Small growers keep asking us for a sprayer they can run from a pickup, on plots too steep or too wet for a tractor. I want a folding four-rotor spraying drone that carries 10 L of liquid and stays up for ten minutes on one battery, starting with a full tank. Use the pack we already stock: 12 cells, 44.4 V, 16 Ah, 158 x 192 x 76 mm, 4.8 kg. Everything together, tank full, has to stay under 30 kg at take-off.

Folded, it has to stand upright in a space 800 x 800 mm and 650 mm high. One person should be able to open it, fold it and change the battery without tools. It should put out anything from 2 to 3.5 L/min, so the grower can set the dose. It flies its rows by satellite positioning, and the pilot wants a forward view. Spray drift and dust will get everywhere, so the electrics have to live with that. People will also drop it in hard: plan for three times its full weight, all on one side.

We expect to sell about 500 a year. I'd like parts and assembly to come in around €2,500 without the battery, and I'd rather accept some extra weight than miss that. How and where the parts get made is up to you.

# The design

**What 30 kg and ten minutes ask for**

At the 30 kg limit each rotor carries 30 x 9.81 / 4 = 74 N in hover. For gusts and braking I want twice that, so every arm is designed for 150 N of lift. The pack holds 44.4 x 16 = 710 Wh, so ten minutes allows 4.3 kW at most.

My mass estimate is 16.5 kg dry with the battery, or 26.5 kg full. That leaves room for heavier, cheaper materials. The landing case is 30 kg x 3 g on one side, which is 440 N on each of two legs.

**Large, slow propellers**

Ideal hover power falls as the propeller grows. At 30 kg, four 762 mm propellers need about 2.4 kW ideal, and four of 600 mm need 3.0 kW. With 57% of the battery's power reaching the air, the small ones draw 5.3 kW and last about eight minutes, so 762 mm it is. The motors stand 680 mm from the centre, 962 mm from their neighbours, which leaves 200 mm between blade tips.

At the expected 26.5 kg, hover takes about 3.5 kW, or 79 A. The propeller is laid out for 15.5 kg of thrust at 3,900 rpm and 5.8 N m. Hover needs 43% of that thrust, so about 2.5 N m, against the motor's 3.5 N m rated and 6 N m peak. At 100 rpm/V, hover's 2,550 rpm takes 26 V, so direct drive works without a gearbox. Full thrust takes 39 V, which leaves 5 V for the winding at 44.4 V but less as the pack drains, so it has to be measured on a low pack.

**Folding into a square**

Folding the arms down fails on height. From hinge pin to lamp is 485 mm, and the arms sit only 443 mm above the floor. Arms that pull off would mean parting power plugs and wet hoses every day.

So each arm swings 128° sideways on a vertical pin, 254 mm out, and its pod ends beside the next hinge. The blades fold inward over the arm and stay attached. That gives about 670 mm square, with the antenna's top at 565 mm. A clip on each hinge holds the neighbouring folded arm. The four arms wait on each other, so all are swung part way before any is closed.

**A hinge that carries lift without play**

Full lift puts 150 N x 426 mm = 64 N m on the hinge. A plain sliding collar needs clearance, and the arm would rattle in it. Instead, root and leaf each end in half of a threaded spigot, and a hand-turned Tr 48 x 3 sleeve draws both on to the tube by a cone.

Root, leaf and sleeve are injection-moulded in PA6-GF30, because the spigots' threads, the ears and the ribs then come straight from the tool. The sleeve's bore and thread are turned afterwards for fit. I estimate 29 MPa in the root's half shell at full lift, still to be tested.

**Aluminium where carbon is usual**

The price aim decides the frame. The arms are 35 x 1.5 mm aluminium tube, sawn and drilled. Carbon tube of the same size would save about 0.45 kg in all, and the mass limit doesn't need it. Where a stub leaves its outer clamp, 150 N x 548 mm = 82 N m over 1,268 mm³ gives 65 MPa, against a yield of 240 MPa for 6061-T6. At the first root screw's hole it is 56 MPa, but about three times that at the hole's edge, so the fatigue life there has to be worked out.

Two 3 mm aluminium plates sandwich the clamps. With their mid-planes 44 mm apart, an arm's 102 N m about the centre becomes 2.3 kN of push and pull. The red ASA shells around them are moulded and carry none of the rotors' lift.

**Pod, motor and blades**

The pod housing, its clamp and the plug's cover are sawn from aluminium profile, which avoids casting tools at 2,000 a year. The speed controller lies in the housing and gives its heat to it, in the propeller's wash. The motor's base and bell are turned and milled, and its shaft is hardened and ground. The lower of two 6901 bearings takes the thrust, and a wave spring loads the upper one.

The blades are moulded in PA6-GF30, in two hands. One weighs about 70 g with its centre 158 mm out, so at 408 rad/s it pulls 1.85 kN. Over the 132 mm² beside its pivot hole that is 14 MPa. The hole's edge sees more, an estimated 48 MPa, so the blades need a spin test.

**Tank, battery and legs**

The pack is 76 mm high and the frame's plates are 41 mm apart, so it can't go inside. It rides on the tank, just ahead of the centre. With the straps undone and the plug pulled, it lifts over a 10 mm lip and slides out to the rear.

The tank is rotation-moulded HDPE, about 12 L inside by its sections. Its flanks run parallel to the legs, and four slit collars hold it there. Its 13 threaded inserts sit in closed bosses, so no screw hole reaches the liquid.

The legs are 20 x 1.5 mm tube, splayed 19° to put the skids 476 mm apart. In the landing case 440 N x sin 19° x 382 mm = 55 N m, which gives 146 MPa of the tube's 240 MPa yield where the leg enters its socket, without counting help from the tank. At the plate, 426 mm up the leg, it has grown to 61 N m. If the inner of the socket's three M4 screws took it alone, 24 mm from the outer edge, it would pull about 2.5 kN, so the screws' grade and preload must be settled.

**Liquid, wires and spray drift**

One nozzle hangs under each rotor, so no boom has to fold. A diaphragm pump feeds a flowmeter, three tees and four 8 mm hoses under the arms. A size 02 tip passes 0.8 L/min at 3 bar, so 2 to 3.5 L/min in all needs 1.2 to 3.6 bar at the tips. The pump is rated 5 L/min and 6 bar.

Wires run inside the arms. A rubber plug grips them in each stub, and a loose coil in the outer tube gives the 60 mm that folding draws out. Sponge strip, rubber boots and split cable entries close the shell except for a 3 mm breather in its belly, and the distribution board is varnished. The satellite antenna stands on a mast, more than 100 mm above the power wires in the arm, and the camera sits on the nose.

**Building and servicing it**

Saddles, board, lower shell and landing gear go on the bottom plate. Each arm is built and wired aside, then laid in its saddles and plugged in. The top plate and clamp caps close over them. Avionics, canopy, tank, battery and blades follow. A motor comes off whole: two screws for the cover over its plug, the plug itself, four screws for the pod clamp, which hides the motor's, and four motor screws.

**Check against the brief**

- 10 L: met, about 12 L inside.
- Ten minutes: to be tested; 710 Wh at 3.5 kW gives 12 minutes to empty.
- Under 30 kg: met by estimate at 26.5 kg, to be weighed.
- Folded space: met, about 670 x 670 x 565 mm.
- Stocked pack: met, 158 x 192 mm in a tray 158.6 x 194.8 mm inside.
- No tools to fold or change the battery: met, with hand-turned sleeves, clips and straps. Whether one person manages it alone is to be tried.
- 2 to 3.5 L/min: to be tested, with the hoses' losses.
- Satellite positioning: antenna fitted; how closely it holds a row is to be tested.
- Forward view: met by the nose camera and video link.
- Drift and dust: to be tested.
- Hard landing: to be tested; the leg tube holds on paper if two legs share the load evenly. A touchdown on a skid's end, which loads one leg more, has to be worked out, and the nylon tees and the plate round the sockets need a drop test.
- €2,500: not costed. Aluminium tube, sawn profiles and one mould for both tee halves serve it.

Some weak spots can hurt people, and the remedies named here must be in place before release. Four rotors leave no spare if one fails. The flight controller must therefore be set to fly at 5 m/s at most, no higher than 5 m above the plot's highest ground, and only inside a fence. Where the cleared area reaches down to 15 m below that ground, the aircraft can then fall 20 m, which takes 2.0 s and carries it 10 m. The fence lies three times that, 30 m, inside the cleared area, to allow for wind, braking and the push of rotors that still turn. A deeper drop, counted to the lowest ground of the cleared area, needs more by the same sum. The controllers have no fuses, since a blown one would drop the aircraft. Against fire, one 200 A slow fuse sits in the red lead, potted on to the back of the battery's plug. It is specified to carry the 280 A of full thrust for 30 s. A short blows it, which would bring the aircraft down anyway, but longer full thrust can too, so the flight controller must throttle back before the 30 s are up. The pack's short-circuit current still has to be measured, since the fuse must be able to break it. Pulling the battery plug is the only hard stop, and it sits between the rotors. The flight controller therefore has a second processor, which reads the receiver itself and puts out the motors' pulses. With it the pilot's radio can stop all four even if the main processor hangs. This stop still has to be tested, both with the main processor halted and for false trips, which would drop the aircraft. The nylon hinge is the part I would test first.

design.py (build123d, millimetres) builds the pieces and their assembly, and ends with product, the parts list, where each made piece names the folder of its shop programs. Its other words: bodies: what moves as one, the first standing still; joins: how the copies of a body hold; joints: a tree, each at 0 in the pose drawn; cables: drawn only; order: each copy with the way it comes from, and how far; show: about six seconds of the product at work; beside: lies by the product; carries: the load of its use; yearly: how many are made in a year; spec: the ratings, loads, sizes and flows of such a product; drives: what moves each axis; tools: tool points with their payload; balances: it walks, flies, swims or balances. Part 1 of 4:

FILE: design.py
"""Folding four-rotor crop sprayer with a 10 L tank. The nose is +x."""

import math
from functools import cache

from build123d import *


# ---- Layout. On an arm, x runs outward and z is measured from the tube's axis.
ARM_Z = 443
ARM_ANGLES = (45, 135, 225, 315)
ARMS = range(4)
MOTOR_R = 680
PROP_ANGLES = (123, 32, 128, 43)
SPINS = (-1, 1, -1, 1)  # 1 is counter-clockwise, seen from above
SIDES = (1, -1)
CORNERS = [(sx, sy) for sy in SIDES for sx in SIDES]
CLEAR = {3: 3.4, 4: 4.5, 5: 5.5}  # clearance holes
GLUE = 0.05  # bond line
SLIT = 0.5  # each half of a clamp ends this far from the split
SAW_SLIT = 1.5  # in a collar
DRAFT = 1
DOWEL_D, DOWEL_L = 4, 8  # ISO 2338; one clocks each stub and one each pod
DOWEL_SEAT, DOWEL_HOLE = DOWEL_D - 0.02, DOWEL_D + 0.1

# ---- Shell
SHELL_X, SHELL_Y, SHELL_BULGE, SHELL_CORNER, SHELL_ROUND = 121, 120, 3, 143, 14
SHELL_WALL, SHELL_LEAN = 2.4, 3
SHELL_FILLET = SHELL_WALL / 2  # in the inside corners round the recesses
ROOF_Z, ROOF_R, ROOF_SAG, ROOF_EDGE = 42, 620, 12, 6
BAND_Y, NOSE_BAND_Y, BAND_RAMP, BAND_DEEP = 46, 44, 12, 4  # the band runs over the roof and down nose and tail
BELLY_Z, BELLY_EDGE = -39, 7
RECESS_X, RECESS_Y, RECESS_Z = 76, 77, -29
LIP_H, LIP_PLAY = 2, 0.2
SEAL_T, SEAL_ROOM = 2, 1.4  # the sponge strip in the seam, free and squeezed
BREATHER_D = 3  # in the sheltered middle of the belly: gives the barometer the outside pressure and drains the shell
POSTS = [(sx * 103, sy * 42) for sx, sy in CORNERS]
POST_D, PILOT_D, WELL_D = 6.4, 2.4, 7.5
SHELL_BOSSES = [(84, 0), (-84, 0), (0, 66), (0, -66)]
COLLAR_D, COLLAR_RIM_D, COLLAR_FROM, COLLAR_TO = 40, 46, 137, 160
LEAD_X, SERVICE_X = -45, 68  # where the battery's leads and the thin leads go in
ENTRIES, ENTRY_HOLE, ENTRY_SIZE, ENTRY_SCREW_Y = [(LEAD_X, 0), (SERVICE_X, 0)], (21, 43), (31, 72, 12), 29  # the hole passes the battery's plug
ENTRY_SCREWS, ENTRY_BOSS_D, CLINCH_HOLE = [(x, s * ENTRY_SCREW_Y) for x, _ in ENTRIES for s in SIDES], 8.6, 5.4
LEAD_D, THIN_D, AERIAL_D = 6, 2.2, 3
PUMP_LEAD_Y, PULSE_LEAD_Y, AERIAL_Y = 2.5, 7.5, 14
BOOT_HOLE, BOOT_D, BOOT_BORE, BOOT_FLANGE, BOOT_SHIFT = 34, 34.6, 28.4, (38, 1.5), 1.4
BOOT_LAND = (20, 40)
RADIOS, RADIO_HOLE, RADIO_SIZE, RADIO_STUD = [(s * 105, 60) for s in SIDES], 6.4, (10, 36), 7
TEE_X, TEE_PILOT_L = 96, 13
TEE_BOSSES = [(s * TEE_X, 0) for s in SIDES]

# ---- Centre frame
PLATE_T, DECK_T = 3, 2
CLAMP_H, CLAMP_W, CLAMP_T, CLAMP_SCREW_Y = 20.5, 54, 10, 22.5
CLAMP_BAR = (CLAMP_W, CLAMP_H - SLIT)
CLAMP_STATIONS = (80, 127)
PLATE_Z = CLAMP_H + PLATE_T
PLATE_WAIST, PLATE_SIDE = (94, 46), (30, 104)
HATCH = 66
BOARD_ACROSS, BOARD_T, BOARD_LIFT, STANDOFF_H = 110, 2.5, 10, 15
BOARD_Z = -CLAMP_H + BOARD_LIFT
BOARD_TOP = BOARD_Z + BOARD_T
STANDOFFS = [(30, 0), (0, 30), (-30, 0), (0, -30)]
LEAD_PADS, LEAD_PAD_HOLE = [(LEAD_X, -9.5), (LEAD_X, 9.5)], 4.4
XT90_SIZE, XT90_PIN_R, XT90_PIN_Y, XT90_FACE = (23, 20.8, 11), 16, 5.45, 40.6
XT90_NOSE, XT90_PLUG_L = 10.5, 19  # the plug with its sheath; pulled, it still ends short of the stub
XT30_AT, XT30_SIZE, XT30_PIN = [(48, 0), (0, -48)], (5.4, 10.4, 9), 2.5
DECK_SIZE, DECK_Z = (78, 70), BOARD_TOP + STANDOFF_H
PAD_SIZE = (48, 40, 3)
CONTROLLER_SIZE = (72, 46, 18)
CONTROLLER_Z = DECK_Z + DECK_T + PAD_SIZE[2]
MODULE_Y, POWER_MODULE_SIZE, RECEIVER_SIZE = 81, (48, 28, 12), (42, 28, 11)

# ---- Arms and hinges. On a hinge, x is measured from the pin.
TUBE_D, TUBE_WALL = 35, 1.5
TUBE_R = TUBE_D / 2
COLLAR_BORE, COLLAR_RIM_AT = TUBE_D - 1, SHELL_CORNER + 0.2 - COLLAR_FROM
STUB_FROM, STUB_TO, ARM_TO = 72, 261, 706
WIRE_D, BRAID_D = 4, 10
ARM_SEAL_X, ARM_WIRES = 118, [(WIRE_D, -XT90_PIN_Y, -3), (WIRE_D, XT90_PIN_Y, -3), (THIN_D, 0, 6)]  # diameter, y and z of the wires in the seal
PIN_X, PIN_Y, PIN_D = 254, 26, 6
FOLD = 128
BARREL_R, BARREL_FROM, BARREL_TO, BARREL_BORE = 22, -58, 9, 34
ROOT_SCREWS, ROOT_BOSS_D, ROOT_BOSS_Z = (-47, -22), 10, 23
LEAF_FROM = BARREL_TO + 1
LEAF_LEAN = 3  # of its end face, along which the mould's halves shut
RIM_R, RIM_FROM, RIM_TO, THREAD_FROM, THREAD_TO, TONGUE_TO = 26, 15, 18.5, 21, 40, 68
TAKE_UP = THREAD_FROM - RIM_TO  # how much further the sleeve can be screwed, for tolerance and wear
LOCK_PITCH, LOCK_R, LOCK_ROOT_R, LOCK_NUT_R, LOCK_TIP, LOCK_START, LOCK_TURNS = 3, 24, 22.25, (22.5, 24.25), 1.1, 0.3, 7  # Tr 48 x 3
FLAT_Z = 22  # the thread fades out on flats at the split, where lift strains the half shells most
TONGUE_R, CONE_L, CONE_TIP_R = 22.2, 4.5, 21.4  # the sleeve seats on the cone at the tongues' tip
PILOT_R = TONGUE_R + 0.1  # the sleeve's bored pilot draws the arm straight 6 mm before the threads meet
KNUCKLE_R, KNUCKLE_Z, EAR_Z = 8, 15.8, (16, 20)
BRACE_X, BRACE_Y, BRACE_Z, BRACE_WALL = -22, 31, 15, 3  # the block behind the knuckle
YOKE_Y, YOKE_WALL = 28.5, 3  # two webs join the leaf's ears into a box
BUSH_D, BUSH_L = 10, KNUCKLE_Z  # the two meet in the middle, and the ears shut them in
BUSH_OUTSIDE, BUSH_BORE, BUSH_LEAD = BUSH_D + 0.08, PIN_D + 0.03, (0.3, 0.8)
LEAF_SCREWS, LEAF_SCREW_Y = (31, 55), 21.5
NUT_BAR_SIZE = (36, 10, 5)
WIRE_BUSH_BORE, WIRE_BUSH_L, WIRE_BUSH_GRIP, ARM_SEAL_GRIP = 24, 8, 0.4, 1.1
SLEEVE_R, SLEEVE_L, SLEEVE_NOSE, SLEEVE_NOSE_R, SLEEVE_FLUTES, SLEEVE_TRAVEL = 28, 55, 5, 23.5, 8, 66
CLIP_AT, CLIP_LUG_R, CLIP_LUG_Z, CLIP_HOLE = (12, -33.5), 5.5, 9.8, 4.2
CLIP_T, CLIP_Z, CLIP_REACH, CLIP_WALL, CLIP_RAIL, CLIP_MOUTH, CLIP_SWING = 10, 14.4, 52, 5, 3.5, 32.5, 175
CLIP_CORE, CLIP_CORE_R, CLIP_CORE_ANGLES = 2.2, 20.6, (-33, 0, 33)  # core out the lumps where the rails meet the jaws
TIE_STATIONS, HOSE_D, HOSE_Z = (186, 548), 8, -33
PUSH_FIT = 0.02
PUSH_DEPTH = {6: 16, 8: 18}  # how far a hose or stem goes into one

# ---- Pod. x is measured from the motor's axis.
POD_FROM, POD_TO, SADDLE_FROM = -77, 40, -44
BOX_W, BOX_Z, SADDLE_R = 50, (18, 32), 23.5
POCKET_X, POCKET_W, POCKET_Z = (-73, 36), 36, 21
WIRE_WELL_X, WIRE_WELL_SIZE = 31, (10, 22)
POD_DOWEL_X = -5
POD_SCREWS = [(x, sy * 20.5) for x in (-39, 22) for sy in SIDES]
POD_SCREW_Z, POD_SCREW_BORE, POD_TAP = -7, 6.2, 8
FOOT_X, FOOT_W, FOOT_Z, FOOT_NECK = (-35, 26), 44, -28, 20
FOOT_HOLES, FOOT_HOLE_D, FOOT_HOLE_L = (-19, -7, 5), 2.5, 5
SADDLE_HOLES, SADDLE_HOLE_Z, SADDLE_HOLE_L = (-12, 3, 28), 5, 3
DRAIN_X = 33
LID_T = 2
LID_SCREWS = [(-62, sy * 21.5) for sy in SIDES]
BASE_SCREWS = [(x, sy * 21.5) for x in (-23, 15) for sy in SIDES]  # they go in from below, by the slots in the saddle
COVER_X, COVER_HOOD, COVER_WALL = (-74, -46), (22, 8), 1.5
PHASE_X, PHASE_SIZE, PHASE_NOSE = -62, (10, 18, 6), 7  # where the motor's plug meets the controller's socket, and the size of each
PHASE_WIRES, PHASE_WIRE_D = (-4.5, 0, 4.5), 3.2
LENS_D, LENS_L, LENS_WALL, LENS_FLANGE_D, LENS_FLANGE_T, LENS_RIBS = 30, 19, 2, 40, 3, 12
LENS_SCREWS = [(sy * 19.5, 10) for sy in SIDES]
LAMP_D, LAMP_T, LAMP_LEAD_Y = 29, 1.6, -8
LAMP_SOCKET_SIZE, LAMP_PITCH, LAMP_PLUG_L = (5.9, 4.5, 6), 2, 2  # JST PH

# ---- Motor and propeller
BASE_Z = BOX_Z[1] + LID_T
BASE_FOOT_R, BASE_R, BASE_RIM_Z = 35, 43, 44
BASE_STEPS = ((34, 38.5), (41, 41))  # radius and floor of its two recesses
DUCTS, DUCT_FROM, DUCT_W, DUCT_H = 4, 18, 14, 5  # under the winding: air comes in and water runs out; the phase wires leave by one
POST_R, POST_FOOT_R, POST_TOP = 15, 16.5, 68
BEARING_BORE, BEARING_D, BEARING_W, BEARING_RING_D = 12, 24, 6, 15.8  # 6901
BEARING_Z = (40, POST_TOP - BEARING_W)
PRELOAD_GAP, PRELOAD_SPRING = 1.2, (23.5, 19.5, 0.3)  # a wave spring lifts the upper bearing, which slides in its seat
STATOR_D, STATOR_H, STATOR_Z = 81, 20, 45
STATOR_SLOTS, MAGNETS = 36, 42  # narrow poles keep the thin can out of saturation
MAGNET_GAP, MAGNET_WEB = 1.5, 0.2  # between the magnets; the web joins them into one piece
AIR_GAP, BELL_GAP = 0.4, 1  # to the magnets, and to the bell's spigot above the stack
CAN_R, CAN_WALL, CAN_TOP = 44, 1.5, 69
BELL_Z, BELL_T, BELL_ROOM_R = 75, 2.5, 41
VENTS, VENT_Z, VENT_H, VENT_CUTTER_D, VENT_CUTTER_R = 14, 71, 2.5, 12, 46.3
FLANGE_D, FLANGE_T, SPIGOT_D = 29, 3, 10
HUB_SCREWS = [(sx * 23 / 8**0.5, sy * 23 / 8**0.5) for sx, sy in CORNERS]  # 4 x M3 on a circle of 23
RETAINER_D, RETAINER_T = 15.5, 2.5  # clamps both inner rings and their spacer on the shaft
SPACER_BORE, SPACER_L, SPACER_LEAD = BEARING_BORE + 0.1, BEARING_Z[1] - BEARING_Z[0] - BEARING_W, 0.6
BASE_BORE = RETAINER_D + 1  # keeps the loose spacer within its lead-in until the shaft comes
PIVOT_X, HUB_W, HUB_T, PILLAR_D, HUB_SCREW_Z = 29, 25, 7, 31, 6.5
PIVOT_D, HUB_SCREW_SLOT, BLADE_FOLD = 6, 6.4, 98
HEAD_POCKET = (14, 10.2, 3.5)  # keeps the blade bolt from turning
SHOULDER_L, SHOULDER_THREAD = 20, 9.5  # the bolt's plain shoulder bears in hub, bush and strap
ROOT_R, ROOT_END, ROOT_T, ROOT_RAMP = 13.2, -13, 5.8, (22, 38)  # the end is flat where the gate is cut off
EYE_D, EYE_H = 17.6, 11  # a collar bears the pull; it raises the strap, since the nylon can't be moulded thicker round it
WASHER_D, WASHER_T, FRICTION_GAP = 20, 0.5, 0.8  # a wave washer, 2 high when free, lies in the gap and gives the blade its friction
BLADE_BUSH_D, BLADE_BUSH_L = 10, FRICTION_GAP + EYE_H + 2 * WASHER_T  # the nut draws the strap solid on it
BLADE_BUSH_BORE, BLADE_HOLE = PIVOT_D + 0.05, BLADE_BUSH_D + 0.2
PILLAR_H = HUB_T + BLADE_BUSH_L
STRAP_Z = BELL_Z + PILLAR_H
BLADE_Z = STRAP_Z - WASHER_T - EYE_H / 2
STRAP_T, STRAP_RIB, STRAP_GROOVE = 3, (12, 1.5), (42, 5.4)
# Radius, leading edge, trailing edge, thickness, blade angle, camber in percent: 762 x 279, 15.5 kg of thrust at 3,900 rpm and 5.8 N m.
BLADE_ROWS = [(41, 12.4, -12.4, 5.6, 0, 0), (55, 14, -18, 6, 4, 0.5), (75, 19, -31, 6, 14, 3.5), (100, 24, -39, 5.6, 20, 6), (125, 27, -39, 4.9, 19, 6.5), (160, 27, -34, 4.3, 16, 6.5), (200, 25, -29, 3.9, 13.5, 6.5), (245, 24, -24, 3.4, 11, 6.5), (290, 22, -20, 3, 9.5, 6), (330, 18, -16, 2.6, 8.5, 6), (360, 14, -11, 2.2, 7.5, 5.5), (381, 9, -4, 1.8, 7, 4)]

# ---- Blade holder: a foam plate that goes over both stowed blades and grips the arm. y is measured from the tube's axis.
HOLDER_PLAN, HOLDER_T, HOLDER_ROUND = [(70, 120), (70, 60), (45, -45)], 12, 12
HOLDER_SLOT, HOLDER_JAW, HOLDER_MOUTH = (108, 12), TUBE_D - 2, TUBE_D - 9
HOLDERS_AT = [(150 * k - 300, 330) for k in ARMS]  # in flight they stay on the ground

# ---- Nozzle. z is measured from the pod's foot.
NOZZLE_X, NOZZLE_PCD = 6, 28.4  # the rotor unit's two M3 holes
MOUNT_FLANGE, MOUNT_D, MOUNT_L, MOUNT_CORE = (36, 4), 20, 48, 12
ROD_D, ROD_WALL, ROD_L, ROD_TOP, ROD_SEAT, ROD_BOLT_Z = 14, 1, 144, -10, 12, -20
MOUNT_BORE = ROD_D + 0.25
INLET_Z, INLET_SLOPE, INLET_D, INLET_BEND = -61, 40, 6, 20  # the hose bends in through a slot and runs down inside the rod, which stays dry
ROD_SLOT_Z, ROD_SLOT = -56, (14, 7)
REDUCER_FROM, REDUCER_L = 26, 38  # along the inlet
VALVE_TOP = ROD_TOP - ROD_L + ROD_SEAT
VALVE_L, VALVE_Z, NOZZLE_CAP_L = 56, -28, 18

# ---- Landing gear. On a leg, z runs up the leg from the skid's axis.
LEG_X, LEG_D, LEG_WALL, SPLAY = 55, 20, 1.5, 19
SKID_Y, SKID_D, SKID_WALL, SKID_L = 238, 18, 1.5, 436
CUSHION_D, CUSHION_L, CUSHION_X, MID_CUSHION_L = 34, 90, 175, 68
CUSHION_WALL = (CUSHION_D - SKID_D) / 2 + 0.25  # it grips the skid
SKID_Z = CUSHION_D / 2
LEG_RISE = (ARM_Z - PLATE_Z - SKID_Z) / math.cos(math.radians(SPLAY))
SOCKET_Y = SKID_Y - LEG_RISE * math.sin(math.radians(SPLAY))
SOCKET_HEAD, SOCKET_D, SOCKET_L, SOCKET_FLOOR, SOCKET_BOLT = (30, 14), 24, 44, 17, 33
SOCKET_SCREWS, SOCKET_TAP, SOCKET_PILOT = [(-8, 0), (0, 8), (0, -8)], 8.5, 16
LEG_FROM, LEG_TO = SKID_D / 2 + 3, LEG_RISE - SOCKET_FLOOR
TEE_WALL, TEE_RUN, TEE_RISE, TEE_BOLT, TEE_EAR, TEE_BOSS = 2.5, 32, 38, (15, 14.5), (9, 4), 9.5
HANGER_AT, HANGER_W, HANGER_WALL, HANGER_EAR = 217, 20, 2.5, 18

# ---- Tank. z is measured from its deck.
TANK_Z, TANK_WALL, TANK_ROUND = 268, 3, 12
INSERT_AF, INSERT_L, INSERT_FLANGE, INSERT_POCKET = 12, 10, (16, 2), 11  # heat-set into closed bosses
TANK_FLOOR = -150
TANK_GAP = LEG_D / 2 + HANGER_WALL + INSERT_FLANGE[1]


def flank(z):
    """The tank's flank at height z: it runs parallel to the legs."""
    return SKID_Y - (TANK_Z + z - SKID_Z) * math.tan(math.radians(SPLAY)) - TANK_GAP / math.cos(math.radians(SPLAY)), z


TANK_END = [(118, 0), flank(-18), flank(-74), (72, TANK_FLOOR)]
TANK_PLAN = [(-160, 74), (-112, 168), (130, 168), (176, 128), (242, 88)]
TANK_SIDE = [(-164, -32), (-116, 4), (246, 4), (246, -14), (152, -126), (114, -154), (-114, -154), (-164, -90)]
NOSE_PLAN = [(134, 92), (264, 44), (284, 18)]
NOSE_TOP, NOSE_BLEND, NECK_FLARE = 20, 4, 2
NOSE_SIDE = [(128, -16), (156, NOSE_TOP), (288, NOSE_TOP), (288, -2), (206, -84), (128, -84)]
FILLER_X, FILLER_D, FILLER_TOP = 234, 76, 36
NECK_PITCH, NECK_RIDGE, NECK_CREST, NECK_PLAY = 4, 1.5, 1.1, 0.3  # the caps' threads
CAP_D, CAP_H, CAP_T, CAP_RIBS = 88, 17, 3, 20
OUTLET_X, OUTLET_D, OUTLET_L = 76, 36, 16
TRAY_X, TRAY_L, TRAY_T, TRAY_BEND = 22, 196, 2, 2
TRAY_SCREWS = [(sx * 89, sy * 86) for sx, sy in CORNERS]
BATTERY_SIZE, BATTERY_BAR = (158, 192, 76), 13
BATTERY_Z = TANK_Z + INSERT_FLANGE[1] + TRAY_T
BATTERY_PAD = (126, 160, 2)
BELT_X, BELT_W, BELT_T = 38, 25, 1.2
LIP_X, LIP_SIZE = BATTERY_SIZE[0] / 2 + 0.3, (140, 12)  # the tray's end stops
TAB_Y, TAB_SIZE, TAB_SLOT, TAB_SLOT_Z = BATTERY_SIZE[1] / 2 + BELT_T + 0.2, (39, 19), (BELT_W + 5, 4), 11  # its side tabs take the straps
PLUG_AT, PLUG_SIZE, PLUG_POLE_X = (TRAY_X, 30), (40, 30, 18), 9
FUSE_D, FUSE_L = 16, 50  # in the red lead, right behind the plug
PUMP_X, PUMP_DROP = -36, 30
PUMP_SCREWS = [(PUMP_X - 39 + sx * 19, sy * 36) for sx, sy in CORNERS]
PUMP_Z = TANK_Z + TANK_FLOOR - INSERT_FLANGE[1]
PUMP_PORT, METER_L, HOSE_TEE_ARM = 38, 40, 23
METER_LUG = (26, 18)  # its screw, beside and along its axis
METER_SCREW = (PUMP_X + METER_LUG[0], -PUMP_PORT - METER_LUG[1])

# ---- Antenna and camera
MAST_X, MAST_Y, MAST_D, MAST_FROM, MAST_TO = 173, -6, 6, 19, 108
MAST_CLAMP_W, MAST_CLAMP_WALL, MAST_CLAMP_TOP, MAST_SCREW_Y, MAST_EAR = 12, 2.5, 30, 24.5, 7
PUCK_D, PUCK_H = 62, 18
CAMERA_SIZE, CAMERA_Z, CAMERA_SCREW_Y = (16, 88, 28), -14.5, 22


# ---- Sketches that several pieces use
def outline(points, plane=Plane.XY, radius=0, inset=0):
    """A polygon on a plane, drawn in by inset, its corners rounded."""
    turn = sum(a[0] * b[1] - a[1] * b[0] for a, b in zip(points, [*points[1:], points[0]]))
    with BuildSketch(plane) as sketch:
        Polygon(*(points if turn > 0 else points[::-1]), align=None)
        if inset:
            offset(amount=-inset, kind=Kind.INTERSECTION)
        if radius:
            fillet(sketch.vertices(), radius)
    return sketch.sketch


def discs(d, places=((0, 0),), plane=Plane.XY):
    with BuildSketch(plane) as sketch:
        with Locations(*places):
            Circle(d / 2)
    return sketch.sketch


def panel(size, radius=0, at=(0, 0), plane=Plane.XY):
    with BuildSketch(plane) as sketch:
        with Locations(at):
            RectangleRounded(size[0], size[1], radius) if radius else Rectangle(size[0], size[1])
    return sketch.sketch


def oblong(size, at=(0, 0), plane=Plane.XY):
    with BuildSketch(plane) as sketch:
        with Locations(at):
            SlotOverall(*size)
    return sketch.sketch


def hexagon(across, plane=Plane.XY):
    return outline([turned_by((across / 3**0.5, 0), 60 * k) for k in range(6)], plane)


def rounded_hexagon(across, margin, plane):
    with BuildSketch(plane) as sketch:
        RegularPolygon(across / 2, 6, major_radius=False)
        offset(amount=margin)
    return sketch.sketch


def ring(outside, inside, plane=Plane.XY):
    with BuildSketch(plane) as sketch:
        Circle(outside / 2)
        Circle(inside / 2, mode=Mode.SUBTRACT)
    return sketch.sketch


def tube(outside, wall, length):
    with BuildPart() as p:
        extrude(ring(outside, outside - 2 * wall), length)
    return p.part


def section(points):
    """Half the section of a piece that is round about z, from (radius, z)."""
    return outline(points, Plane.XZ)


def thread_turns(narrow_r, wide_r, width, flank, pitch, start, count):
    """Turns of a right-hand ridge or groove about z: width at narrow_r, opening toward wide_r."""
    wide = width / 2 + abs(wide_r - narrow_r) * slope(flank)
    with BuildPart() as turn:
        with BuildLine() as path:
            Helix(pitch, pitch, narrow_r)
        sweep(section([(narrow_r, -width / 2), (wide_r, -wide), (wide_r, wide), (narrow_r, width / 2)]), path.line, is_frenet=True)
    return [Pos(0, 0, start + k * pitch) * turn.part for k in range(count)]


def level(z):
    return Plane.XY.offset(z)


def both_sides(half):
    return [*half, *[(x, -y) for x, y in reversed(half)]]


def turned_by(point, angle):
    c, s = math.cos(math.radians(angle)), math.sin(math.radians(angle))
    return point[0] * c - point[1] * s, point[0] * s + point[1] * c


def slope(angle):
    return math.tan(math.radians(angle))


CUT = Mode.SUBTRACT
ALONG_X, ALONG_Y, FLIP = Rot(0, 90, 0), Rot(-90, 0, 0), Rot(180, 0, 0)  # turn z to +x, +y, -z
CLAMP_SCREWS = [turned_by((x, sy * CLAMP_SCREW_Y), a) for a in ARM_ANGLES for x in CLAMP_STATIONS for sy in SIDES]
LEG_SCREWS = [(sx * (LEG_X + x), sy * (SOCKET_Y + y)) for sx, sy in CORNERS for x, y in SOCKET_SCREWS]
BOOTS = [(sx * LEG_X, sy * (SOCKET_Y + BOOT_SHIFT)) for sx, sy in CORNERS]


# ---- Shell
def shell_plan(inset):
    """The shell's outline at its seam: cut corners for the arms, bowed sides, the sunken band in nose and tail."""
    x, y, diagonal = SHELL_X - inset, SHELL_Y - inset, (SHELL_CORNER - inset) * 2**0.5
    band = NOSE_BAND_Y + inset * BAND_DEEP / BAND_RAMP / 2
    nose = both_sides([(diagonal - y, -y), (x, x - diagonal), (x, -band - BAND_RAMP), (x - BAND_DEEP, -band)])
    with BuildSketch() as sketch:
        with BuildLine():
            for s in SIDES:
                Polyline([(s * u, s * v) for u, v in nose])
                ThreePointArc((s * (diagonal - y), s * y), (0, s * (y + SHELL_BULGE)), (-s * (diagonal - y), s * y))
        make_face()
        fillet([v for v in sketch.vertices() if abs(v.Y) < band + 1], SHELL_ROUND + inset)
        fillet([v for v in sketch.vertices() if abs(v.Y) > band + BAND_RAMP - 1], SHELL_ROUND - inset)
    return sketch.sketch


@cache
def canopy_body(inset):
    """The canopy as a solid, inset from its outside: a crowned roof with a sunken band from nose to tail."""
    top, reach = ROOF_Z - inset, SHELL_Y + 10
    step = inset * BAND_DEEP / BAND_RAMP / 2
    with BuildSketch(Plane.YZ) as roof:
        with BuildLine():
            Polyline((-BAND_Y - BAND_RAMP - step, top), (-BAND_Y - step, top - BAND_DEEP), (BAND_Y + step, top - BAND_DEEP), (BAND_Y + BAND_RAMP + step, top))
            for s in SIDES:
                TangentArc((s * (BAND_Y + BAND_RAMP + step), top), (s * reach, top - ROOF_SAG), tangent=(s, 0))
            Polyline((reach, top - ROOF_SAG), (reach, -20), (-reach, -20), (-reach, top - ROOF_SAG))
        make_face()
        fillet([v for v in roof.vertices() if abs(v.X) < SHELL_Y], 14)
    crown = Axis((0, 0, ROOF_Z - ROOF_R), (0, 1, 0))
    with BuildPart() as body:
        extrude(shell_plan(inset), ROOF_Z + 3, taper=SHELL_LEAN)
        revolve(roof.sketch.rotate(crown, -15), crown, 30, mode=Mode.INTERSECT)
        fillet([e for e in body.edges() if e.bounding_box().min.Z > 10 and abs((e % 0.5).Z) < 0.6 and outside_edge(e, inset)], ROOF_EDGE - inset)
    return body.part


def outside_edge(edge, inset):
    x, y, _ = (abs(v) for v in edge @ 0.5)
    return max(x - SHELL_X, y - SHELL_Y, (x + y) / 2**0.5 - SHELL_CORNER) + inset > -6 - BAND_DEEP


def arm_holes():
    return [discs(COLLAR_D, plane=Plane.YZ.offset(CLAMP_STATIONS[1])).rotate(Axis.Z, a) for a in ARM_ANGLES]


def make_canopy():
    with BuildPart() as p:
        extrude(discs(POST_D, POSTS), ROOF_Z, taper=-0.6)  # screw posts
        extrude(discs(PILOT_D, POSTS), 22, taper=0.5, mode=CUT)
        add(canopy_body(SHELL_WALL / 2), mode=Mode.INTERSECT)
        add(canopy_body(0) - canopy_body(SHELL_WALL))
        extrude(shell_plan(SHELL_WALL / 2 - LIP_PLAY) - discs(2 * POST_D, POSTS), LIP_H + SEAL_ROOM, taper=DRAFT, mode=CUT)
        for hole in arm_holes():
            extrude(hole, 30, mode=CUT)
    return p.part


def leg_recess(side, inset):
    with BuildPart() as recess:
        extrude(panel((2 * (RECESS_X + inset), 80 + 2 * inset), 8 + inset, (0, side * (RECESS_Y + 40)), level(RECESS_Z + inset)), -14, taper=-8)
        fillet(recess.edges().group_by(Axis.Z)[-1], SHELL_FILLET + inset)
    return recess.part


@cache
def belly_body(inset):
    """The lower shell as a solid, inset from its outside, with a recess over each pair of legs."""
    with BuildPart() as body:
        extrude(shell_plan(inset), BELLY_Z + inset, taper=SHELL_LEAN)
        fillet(body.edges().group_by(Axis.Z)[0], BELLY_EDGE - inset)
        for s in SIDES:
            add(leg_recess(s, inset), mode=CUT)
            if inset:  # outside, the rim stays square: the boots' flanges seat right up to it
                fillet(body.edges(Select.NEW), SHELL_FILLET)
    return body.part


def boot_lands():
    """Each boot's hole reaches the side wall, so the fillet at the wall's foot stops on both sides of it."""
    with BuildPart() as lands:
        for at in BOOTS:
            extrude(panel(BOOT_LAND, at=at, plane=level(RECESS_Z + SHELL_WALL)), 2 * SHELL_FILLET)
        extrude(shell_plan(SHELL_WALL), BELLY_Z + SHELL_WALL, taper=SHELL_LEAN, mode=Mode.INTERSECT)
    return lands.part


def lower_shell_moulding():
    floor = BELLY_Z + SHELL_WALL
    with BuildPart() as p:
        add(belly_body(0) - belly_body(SHELL_WALL) - boot_lands())
        extrude(shell_plan(SHELL_WALL / 2) - shell_plan(SHELL_WALL), LIP_H)
        extrude(discs(WELL_D + 4, POSTS), floor - 1, taper=-0.6)  # wells for the canopy's screws
        extrude(discs(WELL_D, POSTS, level(-SHELL_WALL)), BELLY_Z, taper=-0.6, mode=CUT)
        extrude(discs(CLEAR[3], POSTS), -SHELL_WALL, mode=CUT)
        extrude(discs(POST_D, SHELL_BOSSES + TEE_BOSSES, level(-PLATE_Z)), floor + PLATE_Z - 1, taper=-0.6)
        extrude(discs(PILOT_D, SHELL_BOSSES, level(-PLATE_Z)), floor + PLATE_Z + 1, taper=0.5, mode=CUT)
        extrude(discs(PILOT_D, TEE_BOSSES, level(BELLY_Z)), TEE_PILOT_L, taper=0.5, mode=CUT)
        extrude(discs(ENTRY_BOSS_D, ENTRY_SCREWS, level(-PLATE_Z)), floor + PLATE_Z - 1, taper=-0.6)
        extrude(discs(CLEAR[4], ENTRY_SCREWS, level(BELLY_Z)), -BELLY_Z - PLATE_Z, taper=-0.6, mode=CUT)
        extrude(discs(BOOT_HOLE, BOOTS, level(RECESS_Z)), SHELL_WALL, mode=CUT)
        extrude(discs(RADIO_HOLE, RADIOS, level(BELLY_Z)), SHELL_WALL, mode=CUT)
        extrude(discs(BREATHER_D, plane=level(BELLY_Z)), SHELL_WALL, mode=CUT)
        for at in ENTRIES:
            extrude(panel(ENTRY_HOLE, 4, at, level(BELLY_Z)), SHELL_WALL, mode=CUT)
        for hole in arm_holes():
            extrude(hole, 30, mode=CUT)
    return p.part


NOSE_WALL = Plane((SHELL_X - BAND_DEEP + CAMERA_Z * slope(SHELL_LEAN), 0, CAMERA_Z), (0, 1, 0), (1, 0, -slope(SHELL_LEAN)))
CAMERA_HOLES = [(CLEAR[3], -CAMERA_SCREW_Y), (6, 0), (CLEAR[3], CAMERA_SCREW_Y)]


def make_lower_shell():
    with BuildPart() as p:
        add(lower_shell_moulding())
        for d, y in CAMERA_HOLES:
            extrude(discs(d, [(y, 0)], NOSE_WALL), -SHELL_WALL - 1, mode=CUT)
    return p.part


def make_arm_collar():
    bore, rim, length = COLLAR_BORE / 2, COLLAR_RIM_AT, COLLAR_TO - COLLAR_FROM
    with BuildPart() as p:
        revolve(section([(bore, 0), (COLLAR_D / 2 - 1, 0), (COLLAR_D / 2, 2), (COLLAR_D / 2, rim), (COLLAR_RIM_D / 2, rim), (COLLAR_RIM_D / 2 - 0.5, rim + 4), (COLLAR_D / 2 + 0.5, rim + 7), (COLLAR_D / 2 - 0.5, length), (bore, length)]), Axis.Z)
    return p.part


def make_leg_boot():
    """Seals the shell's floor, whose underside lies on z = 0, round a leg's socket"""
    leg_axis = Plane((0, (-RECESS_Z - PLATE_Z) * slope(SPLAY) - BOOT_SHIFT, 0), (1, 0, 0), (0, -slope(SPLAY), 1))
    with BuildPart() as p:
        extrude(discs(BOOT_D), SHELL_WALL)
        extrude(discs(BOOT_FLANGE[0]), -BOOT_FLANGE[1])
        extrude(discs(BOOT_BORE, plane=leg_axis), BOOT_HOLE / 2, both=True, mode=CUT)
    return p.part


# ---- Centre frame
def frame_outline():
    tip = CLAMP_STATIONS[1] + CLAMP_T / 2
    near, far = (turned_by((tip, s * CLAMP_W / 2), 45) for s in (-1, 1))
    quarter = [PLATE_WAIST, near, far, (PLATE_SIDE[0] + 8, far[1]), PLATE_SIDE]
    return outline(both_sides([*quarter, *[(-x, y) for x, y in reversed(quarter)]]), radius=4)


def octagon(across, radius):
    return outline([turned_by((across / 2 / math.cos(math.pi / 8), 0), 22.5 + 45 * k) for k in range(8)], radius=radius)


def make_bottom_plate():
    with BuildPart() as p:
        extrude(frame_outline(), PLATE_T)
        extrude(discs(CLEAR[4], CLAMP_SCREWS + LEG_SCREWS), PLATE_T, mode=CUT)
        extrude(discs(CLEAR[3], STANDOFFS + SHELL_BOSSES), PLATE_T, mode=CUT)
        extrude(discs(CLINCH_HOLE, ENTRY_SCREWS), PLATE_T, mode=CUT)
        for at in ENTRIES:
            extrude(panel(ENTRY_HOLE, 4, at), PLATE_T, mode=CUT)
    return p.part


def make_top_plate():
    with BuildPart() as p:
        extrude(frame_outline(), PLATE_T)
        extrude(discs(CLEAR[4], CLAMP_SCREWS), PLATE_T, mode=CUT)
        extrude(octagon(2 * HATCH, 8), PLATE_T, mode=CUT)
    return p.part


def clamp_half(hole):
    """Half a root clamp, lying flat: the tube runs along z."""
    with BuildPart() as p:
        extrude(panel(CLAMP_BAR, at=(0, (CLAMP_H + SLIT) / 2)), CLAMP_T / 2, both=True)
        Cylinder(TUBE_R, CLAMP_T, mode=CUT)
        extrude(discs(hole, [(s * CLAMP_SCREW_Y, 0) for s in SIDES], Plane.XZ), -CLAMP_H, mode=CUT)
    return p.part


def make_clamp_saddle():
    """The inner one of each arm carries a dowel."""
    with BuildPart() as p:
        add(clamp_half(4))
        extrude(discs(DOWEL_SEAT, plane=Plane.XZ), -CLAMP_H, mode=CUT)
    return p.part


def make_clamp_cap():
    return clamp_half(CLEAR[4])


def make_deck():
    with BuildPart() as p:
        extrude(panel(DECK_SIZE, 16), DECK_T)
        extrude(discs(CLEAR[3], STANDOFFS), DECK_T, mode=CUT)
    return p.part


def make_damping_pad():
    with BuildPart() as p:
        extrude(panel(PAD_SIZE, 4), PAD_SIZE[2])
    return p.part


def make_distribution_board():
    with BuildPart() as p:
        extrude(octagon(BOARD_ACROSS, 0), BOARD_T)
        extrude(discs(3.2, STANDOFFS), BOARD_T, mode=CUT)
        extrude(discs(LEAD_PAD_HOLE, LEAD_PADS), BOARD_T, mode=CUT)
        extrude(discs(3.8, [turned_by((XT90_PIN_R, s * XT90_PIN_Y), a) for a in ARM_ANGLES for s in SIDES]), BOARD_T, mode=CUT)
        extrude(discs(1.8, [(x, s * XT30_PIN) if x else (s * XT30_PIN, y) for x, y in XT30_AT for s in SIDES]), BOARD_T, mode=CUT)
    return p.part


# ---- Arms and hinges
def make_arm_stub():
    with BuildPart() as p:
        extrude(ring(TUBE_D, TUBE_D - 2 * TUBE_WALL, Plane.YZ), STUB_TO - STUB_FROM)
        extrude(discs(CLEAR[4], [(PIN_X + x - STUB_FROM, 0) for x in ROOT_SCREWS]), TUBE_D, mode=CUT)
        extrude(discs(DOWEL_HOLE, [(CLAMP_STATIONS[0] - STUB_FROM, 0)]), -TUBE_D, mode=CUT)
    return p.part


ARM_L, ARM_DOWEL_X = (x - PIN_X - LEAF_FROM for x in (ARM_TO, MOTOR_R + POD_DOWEL_X))


def make_arm_tube():
    with BuildPart() as p:
        extrude(ring(TUBE_D, TUBE_D - 2 * TUBE_WALL, Plane.YZ), ARM_L)
        extrude(discs(CLEAR[3], [(x - LEAF_FROM, 0) for x in LEAF_SCREWS], Plane.XZ), -TUBE_D, mode=CUT)
        extrude(discs(DOWEL_HOLE, [(ARM_DOWEL_X, 0)]), TUBE_D, mode=CUT)
    return p.part


def half_shell(start, side):
    """One half of the threaded spigot that the sleeve draws on to the arm tube."""
    bore = TUBE_R + GLUE
    with BuildPart() as shell:
        revolve(outline([(start, bore), (start, BARREL_R), (RIM_FROM, BARREL_R), (RIM_FROM + 1, RIM_R), (RIM_TO - 0.1, RIM_R), (RIM_TO, LOCK_R), (THREAD_TO - 2, LOCK_R), (THREAD_TO, TONGUE_R), (TONGUE_TO - CONE_L, TONGUE_R), (TONGUE_TO - 0.3, CONE_TIP_R), (TONGUE_TO, bore)]), Axis.X)
        split(bisect_by=Plane.XZ.offset(-side * SLIT), keep=Keep.BOTTOM if side > 0 else Keep.TOP)
        for groove in thread_turns(LOCK_ROOT_R, LOCK_R + 0.3, LOCK_TIP, 15, LOCK_PITCH, LOCK_START, LOCK_TURNS):
            add(Pos(THREAD_FROM, 0, 0) * ALONG_X * groove, mode=CUT)
        for s in SIDES:
            flat = [(RIM_TO + 0.3, LOCK_R + 0.3), (THREAD_FROM, FLAT_Z), (TONGUE_TO + 1, FLAT_Z), (TONGUE_TO + 1, LOCK_R + 0.3)]
            extrude(outline([(x, s * z) for x, z in flat], Plane.XZ), -side * LOCK_R / 2, taper=-0.6, mode=CUT)
    return shell.part


def root_socket():
    """The room for the arm stub, and behind its stop the way for the wires."""
    seat, bore = STUB_TO - PIN_X, TUBE_R + GLUE
    mouth = bore + (seat - BARREL_FROM) * slope(0.55)
    with BuildPart() as p:
        revolve(outline([(BARREL_FROM, 0), (BARREL_FROM, mouth + 0.5), (BARREL_FROM + 0.5, mouth), (seat, bore), (seat, BARREL_BORE / 2), (BARREL_TO, BARREL_BORE / 2 - 0.2), (BARREL_TO, 0)]), Axis.X)
    return p.part


def brace_plan(inset):
    x, y = BRACE_X + inset, BRACE_Y - inset
    with BuildSketch() as plan:
        add(outline([(x, 12), (-5, 12), (-5, y), (x, y)]))
        fillet(plan.vertices().group_by(Axis.Y)[-1].sort_by(Axis.X)[0], 7 - inset)
    return plan.sketch


def make_hinge_root():
    screws = [(x, 0) for x in ROOT_SCREWS]
    with BuildPart() as p:
        revolve(outline([(BARREL_FROM, 0), (BARREL_FROM, BARREL_R - 1), (BARREL_FROM + 1, BARREL_R - 0.3), (BRACE_X / 2, BARREL_R), (BARREL_TO - 0.3, BARREL_R), (BARREL_TO, TUBE_R + GLUE), (BARREL_TO, 0)]), Axis.X)
        add(half_shell(BARREL_TO - 1, -1))
        for s in SIDES:
            extrude(discs(2 * KNUCKLE_R, [(0, PIN_Y)]), s * KNUCKLE_Z, taper=DRAFT)
            extrude(brace_plan(0) - brace_plan(BRACE_WALL), s * BRACE_Z, taper=0.6)
            extrude(brace_plan(BRACE_WALL / 2), s * BRACE_WALL / 2)
            extrude(discs(2 * CLIP_LUG_R, [CLIP_AT]), s * CLIP_LUG_Z, taper=DRAFT)
            extrude(panel((4, 14), at=(CLIP_AT[0], CLIP_AT[1] + 8)), s * (CLIP_LUG_Z - 1), taper=DRAFT)
        extrude(discs(ROOT_BOSS_D, screws, level(ROOT_BOSS_Z)), -4, taper=-5)
        for s in SIDES:
            extrude(discs(CLIP_HOLE, [CLIP_AT]), s * CLIP_LUG_Z, taper=-0.6, mode=CUT)
        add(root_socket(), mode=CUT)
        extrude(discs(BUSH_D, [(0, PIN_Y)]), KNUCKLE_Z, both=True, mode=CUT)
        extrude(discs(CLEAR[4], screws), ROOT_BOSS_Z, mode=CUT)
    return p.part


def ear_sections():
    """The leaf's two ears seen along the arm: they taper toward their tips."""
    root, tip, full = 0, PIN_Y + KNUCKLE_R + 1, PIN_Y - 5
    thinner = {y: (y - full) * slope(0.55) for y in (root, tip)}
    return [outline([*[(y, s * (EAR_Z[0] + thinner[y])) for y in (root, tip)], *[(y, s * (EAR_Z[1] - thinner[y])) for y in (tip, root)]], Plane.YZ) for s in SIDES]


EAR_NECK = PIN_Y - KNUCKLE_R - 0.5
LEAF_END = [(LEAF_FROM + 0.1 + (EAR_NECK - y) * slope(LEAF_LEAN), y) for y in (0, EAR_NECK)]


def yoke_slot():
    """The cored room between the yoke's two webs."""
    width = RIM_TO - LEAF_FROM - 2 * YOKE_WALL
    with BuildPart() as slot:
        extrude(panel((width, 2 * EAR_Z[0] - 1), 0.8, ((LEAF_FROM + RIM_TO) / 2, 0), Plane.XZ.offset(-YOKE_Y)), YOKE_Y - 12, taper=0.6)
        extrude(discs(2 * BARREL_R + 0.4, plane=Plane.YZ), RIM_TO, mode=CUT)
    return slot.part


def leaf_moulding():
    back = [(LEAF_FROM, 6), (RIM_TO - 0.15, 6), (RIM_TO - 0.4, YOKE_Y)]
    with BuildSketch() as ear:
        with BuildLine():
            eye = CenterArc((0, PIN_Y), KNUCKLE_R, 72, 198)
            Polyline(eye @ 1, (LEAF_FROM + 0.1, EAR_NECK), *back, eye @ 0)
        make_face()
    with BuildPart() as p:
        for band in ear_sections():
            extrude(band, RIM_TO, both=True)
        extrude(ear.sketch, BARREL_R, both=True, mode=Mode.INTERSECT)
        extrude(outline([(LEAF_FROM + 0.1, EAR_NECK), *back, (LEAF_FROM + 0.25, YOKE_Y)]), EAR_Z[0] + 1, both=True)
        add(half_shell(LEAF_FROM + 0.3, 1))
        add(yoke_slot(), mode=CUT)
        revolve(outline([(0, 0), (0, TUBE_R + 1.2), (RIM_TO, TUBE_R + 1.2), (RIM_TO + 3, TUBE_R), (RIM_TO + 3, 0)]), Axis.X, mode=CUT)
        extrude(outline([(0, 0), *LEAF_END, (0, EAR_NECK)]), BARREL_R, both=True, mode=CUT)
        with Locations(*[Plane.XZ.offset(-LEAF_SCREW_Y).reverse().shift_origin((x, LEAF_SCREW_Y, 0)) for x in LEAF_SCREWS]):
            Cylinder(3.45, 4, align=(Align.CENTER, Align.CENTER, Align.MIN), mode=CUT)
            Cone(CLEAR[3] / 2, 3.36, 1.66, align=(Align.CENTER, Align.CENTER, Align.MAX), mode=CUT)
            Cylinder(CLEAR[3] / 2, 8, mode=CUT)
    return p.part


def make_hinge_leaf():
    with BuildPart() as p:
        add(leaf_moulding())
        extrude(discs(PIN_D, [(0, PIN_Y)]), BARREL_R, both=True, mode=CUT)
    return p.part


def nut_bar_section():
    _, width, thick = NUT_BAR_SIZE
    bore = TUBE_R - TUBE_WALL
    return discs(2 * bore, plane=Plane.YZ) & panel((thick + 1, width), at=(bore - thick / 2 + 0.5, 0), plane=Plane.YZ)


def nut_bar(screws, d):
    with BuildPart() as p:
        extrude(nut_bar_section(), NUT_BAR_SIZE[0] / 2, both=True)
        extrude(discs(d, [(x - sum(screws) / 2, 0) for x in screws], Plane.XZ), -TUBE_R, mode=CUT)
    return p.part


def make_leaf_bar():
    """Lies inside the arm tube and takes the leaf's screws"""
    return nut_bar(LEAF_SCREWS, 3)


def make_root_bar():
    """Lies inside the stub and takes the root's screws, so that no bolt crosses the wires' way"""
    return nut_bar(ROOT_SCREWS, 4)


SLEEVE_BORE_L, RELIEF_R = THREAD_TO + TAKE_UP - THREAD_FROM, LOCK_NUT_R[1] + 0.15
SLEEVE_CONE, CONE_SLOPE = TONGUE_TO - THREAD_FROM - CONE_L, (TONGUE_R - CONE_TIP_R) / (CONE_L - 0.3)
SLEEVE_THREAD_TO = SLEEVE_BORE_L - 1.5 * LOCK_PITCH  # behind it lies the relief
THREAD_CHAMFER = RELIEF_R - LOCK_NUT_R[0]  # 45 degrees to below the root at both ends, so that the thread leaves no feather
SLEEVE_MOUTH = [(RELIEF_R + 0.4, 0), (RELIEF_R, 0.4), (RELIEF_R, 3), (LOCK_NUT_R[0], 3 + THREAD_CHAMFER), (LOCK_NUT_R[0], SLEEVE_THREAD_TO - THREAD_CHAMFER)]
SLEEVE_PILOT = [(LOCK_NUT_R[0], SLEEVE_BORE_L), (PILOT_R, SLEEVE_BORE_L + 0.6), (PILOT_R, SLEEVE_CONE - 0.4), (TONGUE_R + 0.02, SLEEVE_CONE)]


def sleeve_body():
    end, grip = SLEEVE_CONE + CONE_L + TAKE_UP, SLEEVE_L - SLEEVE_NOSE
    outside = [(SLEEVE_R + 0.3, 0), (SLEEVE_R - 0.6, grip - 1), (SLEEVE_R - 1.6, grip), (SLEEVE_NOSE_R + 0.3, grip + 0.5), (SLEEVE_NOSE_R, SLEEVE_L)]
    inside = [(TUBE_R + 0.3, SLEEVE_L), (TUBE_R + 0.4, end), (TONGUE_R + 0.02 - (end - SLEEVE_CONE) * CONE_SLOPE, end), *SLEEVE_PILOT[::-1], (RELIEF_R, SLEEVE_BORE_L), (RELIEF_R, SLEEVE_THREAD_TO)]
    with BuildPart() as p:
        revolve(section(outside + inside + SLEEVE_MOUTH[::-1]), Axis.Z)
        for k in range(SLEEVE_FLUTES):
            extrude(discs(32, [turned_by((SLEEVE_R + 15.2, 0), 360 / SLEEVE_FLUTES * k)], level(4)), grip - 4 + 0.2, taper=-0.8, mode=CUT)
    return p.part


def make_lock_sleeve():
    with BuildPart() as p:
        add(sleeve_body())
        for groove in thread_turns(LOCK_NUT_R[1], LOCK_NUT_R[0] - 0.3, LOCK_TIP, 15, LOCK_PITCH, LOCK_START - LOCK_PITCH / 2, LOCK_TURNS):
            add(groove, mode=CUT)
    return p.part


def make_hinge_bush():
    outside, bore = BUSH_OUTSIDE / 2, BUSH_BORE / 2
    with BuildPart() as p:
        revolve(section([(bore, 0), (outside - BUSH_LEAD[0], 0), (outside, BUSH_LEAD[1]), (outside, BUSH_L), (bore + 0.3, BUSH_L), (bore, BUSH_L - 0.3)]), Axis.Z)
    return p.part


def tube_plug(bore, grip):
    """Rubber that grips in a tube's bore; bore is the inside of half its section."""
    r, half = TUBE_R - TUBE_WALL, WIRE_BUSH_L / 2
    with BuildPart() as p:
        revolve(section([*bore, (r - 0.2, half), (r + grip, half - 1.5), (r + grip, 0)]), Axis.Z)
        mirror(about=Plane.XY)
    return p.part


def make_wire_bush():
    """Keeps the wires off the edge of a tube's mouth, on each side of the hinge."""
    r, half = WIRE_BUSH_BORE / 2, WIRE_BUSH_L / 2
    return tube_plug([(r, 0), (r + 0.3, half - 1.5), (r + 1.5, half)], WIRE_BUSH_GRIP)


def make_arm_seal():
    """Shuts the stub and grips its wires, so that folding doesn't pull on their plug"""
    with BuildPart() as p:
        add(tube_plug([(0, 0), (0, WIRE_BUSH_L / 2)], ARM_SEAL_GRIP))
        for d, y, z in ARM_WIRES:
            extrude(discs(d - 0.2, [(y, z)]), WIRE_BUSH_L, both=True, mode=CUT)
    return p.part

def clip_moulding():
    """Lies flat; its pivot runs along y and its jaws open toward +x."""
    fork, jaw = CLIP_LUG_Z + 0.01, TUBE_R + CLIP_WALL
    with BuildSketch() as plan:
        add(outline(both_sides([(-CLIP_T / 2, fork), (-CLIP_T / 2, CLIP_Z), (CLIP_REACH - 12, CLIP_Z)]), radius=1))
        with Locations((CLIP_REACH, 0)):
            Circle(jaw)
            Circle(TUBE_R, mode=CUT)
        add(outline(both_sides([(CLIP_REACH, CLIP_MOUTH / 2), (CLIP_REACH + 7.5, CLIP_MOUTH / 2), (CLIP_REACH + 10.5, CLIP_MOUTH / 2 + 1), (CLIP_REACH + 10.5, jaw), (CLIP_REACH + jaw + 1, jaw)])), mode=CUT)
        add(panel((2 * CLIP_LUG_R + 5, 2 * fork)), mode=CUT)
        for s in SIDES:
            add(outline([(11.5, s * 1.4), (CLIP_REACH - jaw - 0.1, s * 1.4), (CLIP_REACH - jaw + 2.2, s * (CLIP_Z - CLIP_RAIL)), (11.5, s * (CLIP_Z - CLIP_RAIL))], radius=1), mode=CUT)
        add(Pos(CLIP_REACH, 0) * discs(CLIP_CORE, [turned_by((-CLIP_CORE_R, 0), a) for a in CLIP_CORE_ANGLES]), mode=CUT)
    with BuildPart() as p:
        for s in SIDES:
            extrude(plan.sketch, s * CLIP_T / 2, taper=0.6)
    return p.part


def make_arm_clip():
    with BuildPart() as p:
        add(clip_moulding())
        extrude(discs(CLIP_HOLE, plane=Plane.XZ), CLIP_Z, both=True, mode=CUT)
    return p.part


# ---- Pod
def housing_section():
    with BuildSketch(Plane.YZ.offset(POD_FROM)) as sketch:
        add(outline([(s * y, z) for s in SIDES for y, z in [(SADDLE_R, SLIT), (SADDLE_R, BOX_Z[0]), (BOX_W / 2, BOX_Z[0]), (BOX_W / 2, BOX_Z[1])][::s]]))
        Circle(TUBE_R, mode=CUT)
    return sketch.sketch


def controller_pocket():
    return panel((POCKET_X[1] - POCKET_X[0], POCKET_W), 4.5, (sum(POCKET_X) / 2, 0), level(POCKET_Z))


def wire_well():
    return panel(WIRE_WELL_SIZE, 4.5, (WIRE_WELL_X, 0))


def make_pod_housing():
    with BuildPart() as p:
        extrude(housing_section(), POD_TO - POD_FROM)
        extrude(panel((SADDLE_FROM - POD_FROM, BOX_W), at=((SADDLE_FROM + POD_FROM) / 2, 0)), BOX_Z[0], mode=CUT)
        extrude(controller_pocket(), BOX_Z[1], mode=CUT)
        extrude(wire_well(), POCKET_Z, mode=CUT)
        extrude(discs(DOWEL_SEAT, [(POD_DOWEL_X, 0)]), POCKET_Z, mode=CUT)
        extrude(discs(3, LID_SCREWS, level(BOX_Z[1])), -POD_TAP, mode=CUT)
        extrude(discs(POD_SCREW_BORE, BASE_SCREWS), BOX_Z[0], mode=CUT)
        extrude(discs(CLEAR[3], BASE_SCREWS), BOX_Z[1], mode=CUT)
        extrude(discs(3, POD_SCREWS, level(SLIT)), POD_TAP, mode=CUT)
        extrude(discs(3, LENS_SCREWS, Plane.YZ.offset(POD_TO)), -POD_TAP, mode=CUT)
        for s in SIDES:
            extrude(discs(3, [(x, SADDLE_HOLE_Z) for x in SADDLE_HOLES], Plane.XZ.offset(s * SADDLE_R)), -s * SADDLE_HOLE_L, mode=CUT)
    return p.part


def pod_clamp_section():
    with BuildSketch(Plane.YZ.offset(SADDLE_FROM)) as sketch:
        Circle(SADDLE_R)
        add(panel((FOOT_NECK, 8), at=(0, -SADDLE_R + 1)))
        add(panel((FOOT_W, -FOOT_Z - SADDLE_R), at=(0, (FOOT_Z - SADDLE_R) / 2)))
        Circle(TUBE_R, mode=CUT)
        add(panel((BOX_W, 2 * SADDLE_R), at=(0, SADDLE_R - SLIT)), mode=CUT)
    return sketch.sketch


NOZZLE_SCREWS = [(NOZZLE_X + s * NOZZLE_PCD / 2, 0) for s in SIDES]


def make_pod_clamp():
    with BuildPart() as p:
        extrude(pod_clamp_section(), POD_TO - SADDLE_FROM)
        for x0, x1 in ((SADDLE_FROM, FOOT_X[0]), (FOOT_X[1], POD_TO)):
            extrude(panel((x1 - x0, BOX_W), at=((x0 + x1) / 2, 0), plane=level(FOOT_Z)), -FOOT_Z - SADDLE_R, mode=CUT)
        extrude(discs(POD_SCREW_BORE, POD_SCREWS, level(POD_SCREW_Z)), FOOT_Z, mode=CUT)
        extrude(discs(CLEAR[3], POD_SCREWS), FOOT_Z, mode=CUT)
        extrude(discs(3, NOZZLE_SCREWS + [(DRAIN_X, 0)]), FOOT_Z, mode=CUT)
        for s in SIDES:
            extrude(discs(FOOT_HOLE_D, [(x, (FOOT_Z - SADDLE_R) / 2) for x in FOOT_HOLES], Plane.XZ.offset(s * FOOT_W / 2)), -s * FOOT_HOLE_L, mode=CUT)
    return p.part


def make_pod_lid():
    with BuildPart() as p:
        extrude(panel((POD_TO - POD_FROM, BOX_W), 1.5, ((POD_TO + POD_FROM) / 2, 0)), LID_T)
        extrude(discs(CLEAR[3], LID_SCREWS + BASE_SCREWS), LID_T, mode=CUT)
        extrude(panel([v + 0.6 for v in PHASE_SIZE], 1, (PHASE_X - PHASE_SIZE[0] / 2, 0)), LID_T, mode=CUT)
    return p.part


def cover_section():
    width, height = COVER_HOOD
    with BuildSketch(Plane.YZ) as sketch:
        add(panel((BOX_W, LID_T), at=(0, LID_T / 2)))
        add(panel(COVER_HOOD, at=(0, height / 2)))
        fillet(sketch.vertices().group_by(Axis.Y)[-1], COVER_WALL)
        add(panel((width - 2 * COVER_WALL, 2 * (height - COVER_WALL))), mode=CUT)
    return sketch.sketch


def make_phase_cover():
    """Lies on the lid, over the motor's plug."""
    with BuildPart() as p:
        extrude(cover_section(), COVER_X[1] - COVER_X[0])
        extrude(discs(CLEAR[3], [(x - COVER_X[0], y) for x, y in LID_SCREWS]), LID_T, mode=CUT)
    return p.part


def make_lens():
    """Its flange lies on z = 0, its dome points to +z."""
    r = LENS_D / 2
    with BuildPart() as p:
        with BuildSketch():
            Circle(LENS_FLANGE_D / 2)
            with Locations(*LENS_SCREWS):
                Circle(4.2)
        extrude(amount=LENS_FLANGE_T)
        revolve(section([(0, 0), (r + 1, 0), (r, LENS_L - 7), (r - 2, LENS_L - 2.5), (r - 6, LENS_L), (0, LENS_L)]), Axis.Z)
        for k in range(LENS_RIBS):
            extrude(discs(3, [turned_by((r, 0), 360 / LENS_RIBS * (k + 0.5))], level(LENS_FLANGE_T)), LENS_L - 6 - LENS_FLANGE_T, taper=2)
        inner = r - LENS_WALL
        revolve(section([(0, 0), (LAMP_D / 2 + 0.1, 0), (LAMP_D / 2 + 0.1, LAMP_T), (inner + 0.8, LAMP_T), (inner, LENS_L - 7.5), (inner - 1.6, LENS_L - 3.8), (inner - 4.6, LENS_L - LENS_WALL), (0, LENS_L - LENS_WALL)]), Axis.Z, mode=CUT)
        extrude(discs(CLEAR[3], LENS_SCREWS), LENS_FLANGE_T, mode=CUT)
    return p.part


def make_lamp_board():
    with BuildPart() as p:
        extrude(discs(LAMP_D), LAMP_T)
        extrude(discs(0.75, [(s * LAMP_PITCH / 2, LAMP_LEAD_Y) for s in SIDES]), LAMP_T, mode=CUT)
    return p.part


# ---- Motor and propeller. The motor's base, shaft, can and bell are drawn at their height over the arm's axis.
SEAT_R, SLIP_R = BEARING_D / 2 - 0.005, BEARING_D / 2 + 0.008  # the lower bearing is pressed in and takes the thrust on its shoulder
SPRING_Z, SHOULDER_Z = BEARING_Z[1] - PRELOAD_GAP, BEARING_Z[0] + BEARING_W
BASE_OUTSIDE = [(BASE_FOOT_R, BASE_Z), (BASE_FOOT_R, BASE_Z + 4), (BASE_R, BASE_RIM_Z - 4), (BASE_R, BASE_RIM_Z), (POST_FOOT_R, BASE_RIM_Z), (POST_FOOT_R, STATOR_Z), (POST_R - GLUE, STATOR_Z), (POST_R - GLUE, POST_TOP - 0.6), (POST_R - 0.65, POST_TOP)]
UPPER_SEAT = [(SLIP_R + 0.4, POST_TOP), (SLIP_R, POST_TOP - 0.4), (SLIP_R, SPRING_Z), (BASE_BORE / 2 + 1, SPRING_Z), (BASE_BORE / 2, SPRING_Z - 1)]
LOWER_SEAT = [(SEAT_R + 0.5, BASE_Z), (SEAT_R + 0.5, BEARING_Z[0] - 1), (SEAT_R, BEARING_Z[0]), (SEAT_R, SHOULDER_Z), (BASE_BORE / 2 + 2, SHOULDER_Z), (BASE_BORE / 2, SHOULDER_Z + 2)]


def ducts():
    return [oblong((2 * BASE_R, DUCT_W), (DUCT_FROM + BASE_R, 0), level(BASE_Z)).rotate(Axis.Z, 360 / DUCTS * k) for k in range(DUCTS)]


def make_motor_base():
    with BuildPart() as p:
        revolve(section(BASE_OUTSIDE + UPPER_SEAT + LOWER_SEAT[::-1]), Axis.Z)
        for radius, floor in BASE_STEPS:
            extrude(ring(2 * radius, 2 * POST_FOOT_R, level(floor)), BASE_RIM_Z - floor, mode=CUT)
        extrude(discs(3, BASE_SCREWS), BASE_RIM_Z, mode=CUT)
        for duct in ducts():
            extrude(duct, DUCT_H, mode=CUT)
    return p.part


FLANGE_TOP = BELL_Z - BELL_T
JOURNAL_R = BEARING_BORE / 2 + 0.0025  # k5
SHAFT_FROM, SHAFT_TO, SHAFT_TAP = BEARING_Z[0] + 0.8, BELL_Z + 2.5, 10
SHAFT_OUTSIDE = [(JOURNAL_R - 0.4, SHAFT_FROM), (JOURNAL_R, SHAFT_FROM + 0.8), (JOURNAL_R, POST_TOP), (RETAINER_D / 2, POST_TOP), (RETAINER_D / 2, FLANGE_TOP - FLANGE_T), (FLANGE_D / 2, FLANGE_TOP - FLANGE_T), (FLANGE_D / 2, FLANGE_TOP), (SPIGOT_D / 2 - 0.02, FLANGE_TOP), (SPIGOT_D / 2 - 0.02, SHAFT_TO - 0.5), (SPIGOT_D / 2 - 0.5, SHAFT_TO)]


def make_motor_shaft():
    with BuildPart() as p:
        revolve(section([(0, SHAFT_FROM), *SHAFT_OUTSIDE, (0, SHAFT_TO)]), Axis.Z)
        extrude(discs(4, plane=level(SHAFT_FROM)), SHAFT_TAP, mode=CUT)
        extrude(discs(3, HUB_SCREWS, level(FLANGE_TOP)), -FLANGE_T, mode=CUT)
    return p.part


def make_bearing_spacer():
    r, bore = RETAINER_D / 2, SPACER_BORE / 2
    with BuildPart() as p:
        revolve(section([(bore + SPACER_LEAD, 0), (r, 0), (r, SPACER_L), (bore + SPACER_LEAD, SPACER_L), (bore, SPACER_L - SPACER_LEAD), (bore, SPACER_LEAD)]), Axis.Z)
    return p.part


def make_retainer():
    with BuildPart() as p:
        extrude(ring(RETAINER_D, CLEAR[4]), RETAINER_T)
    return p.part
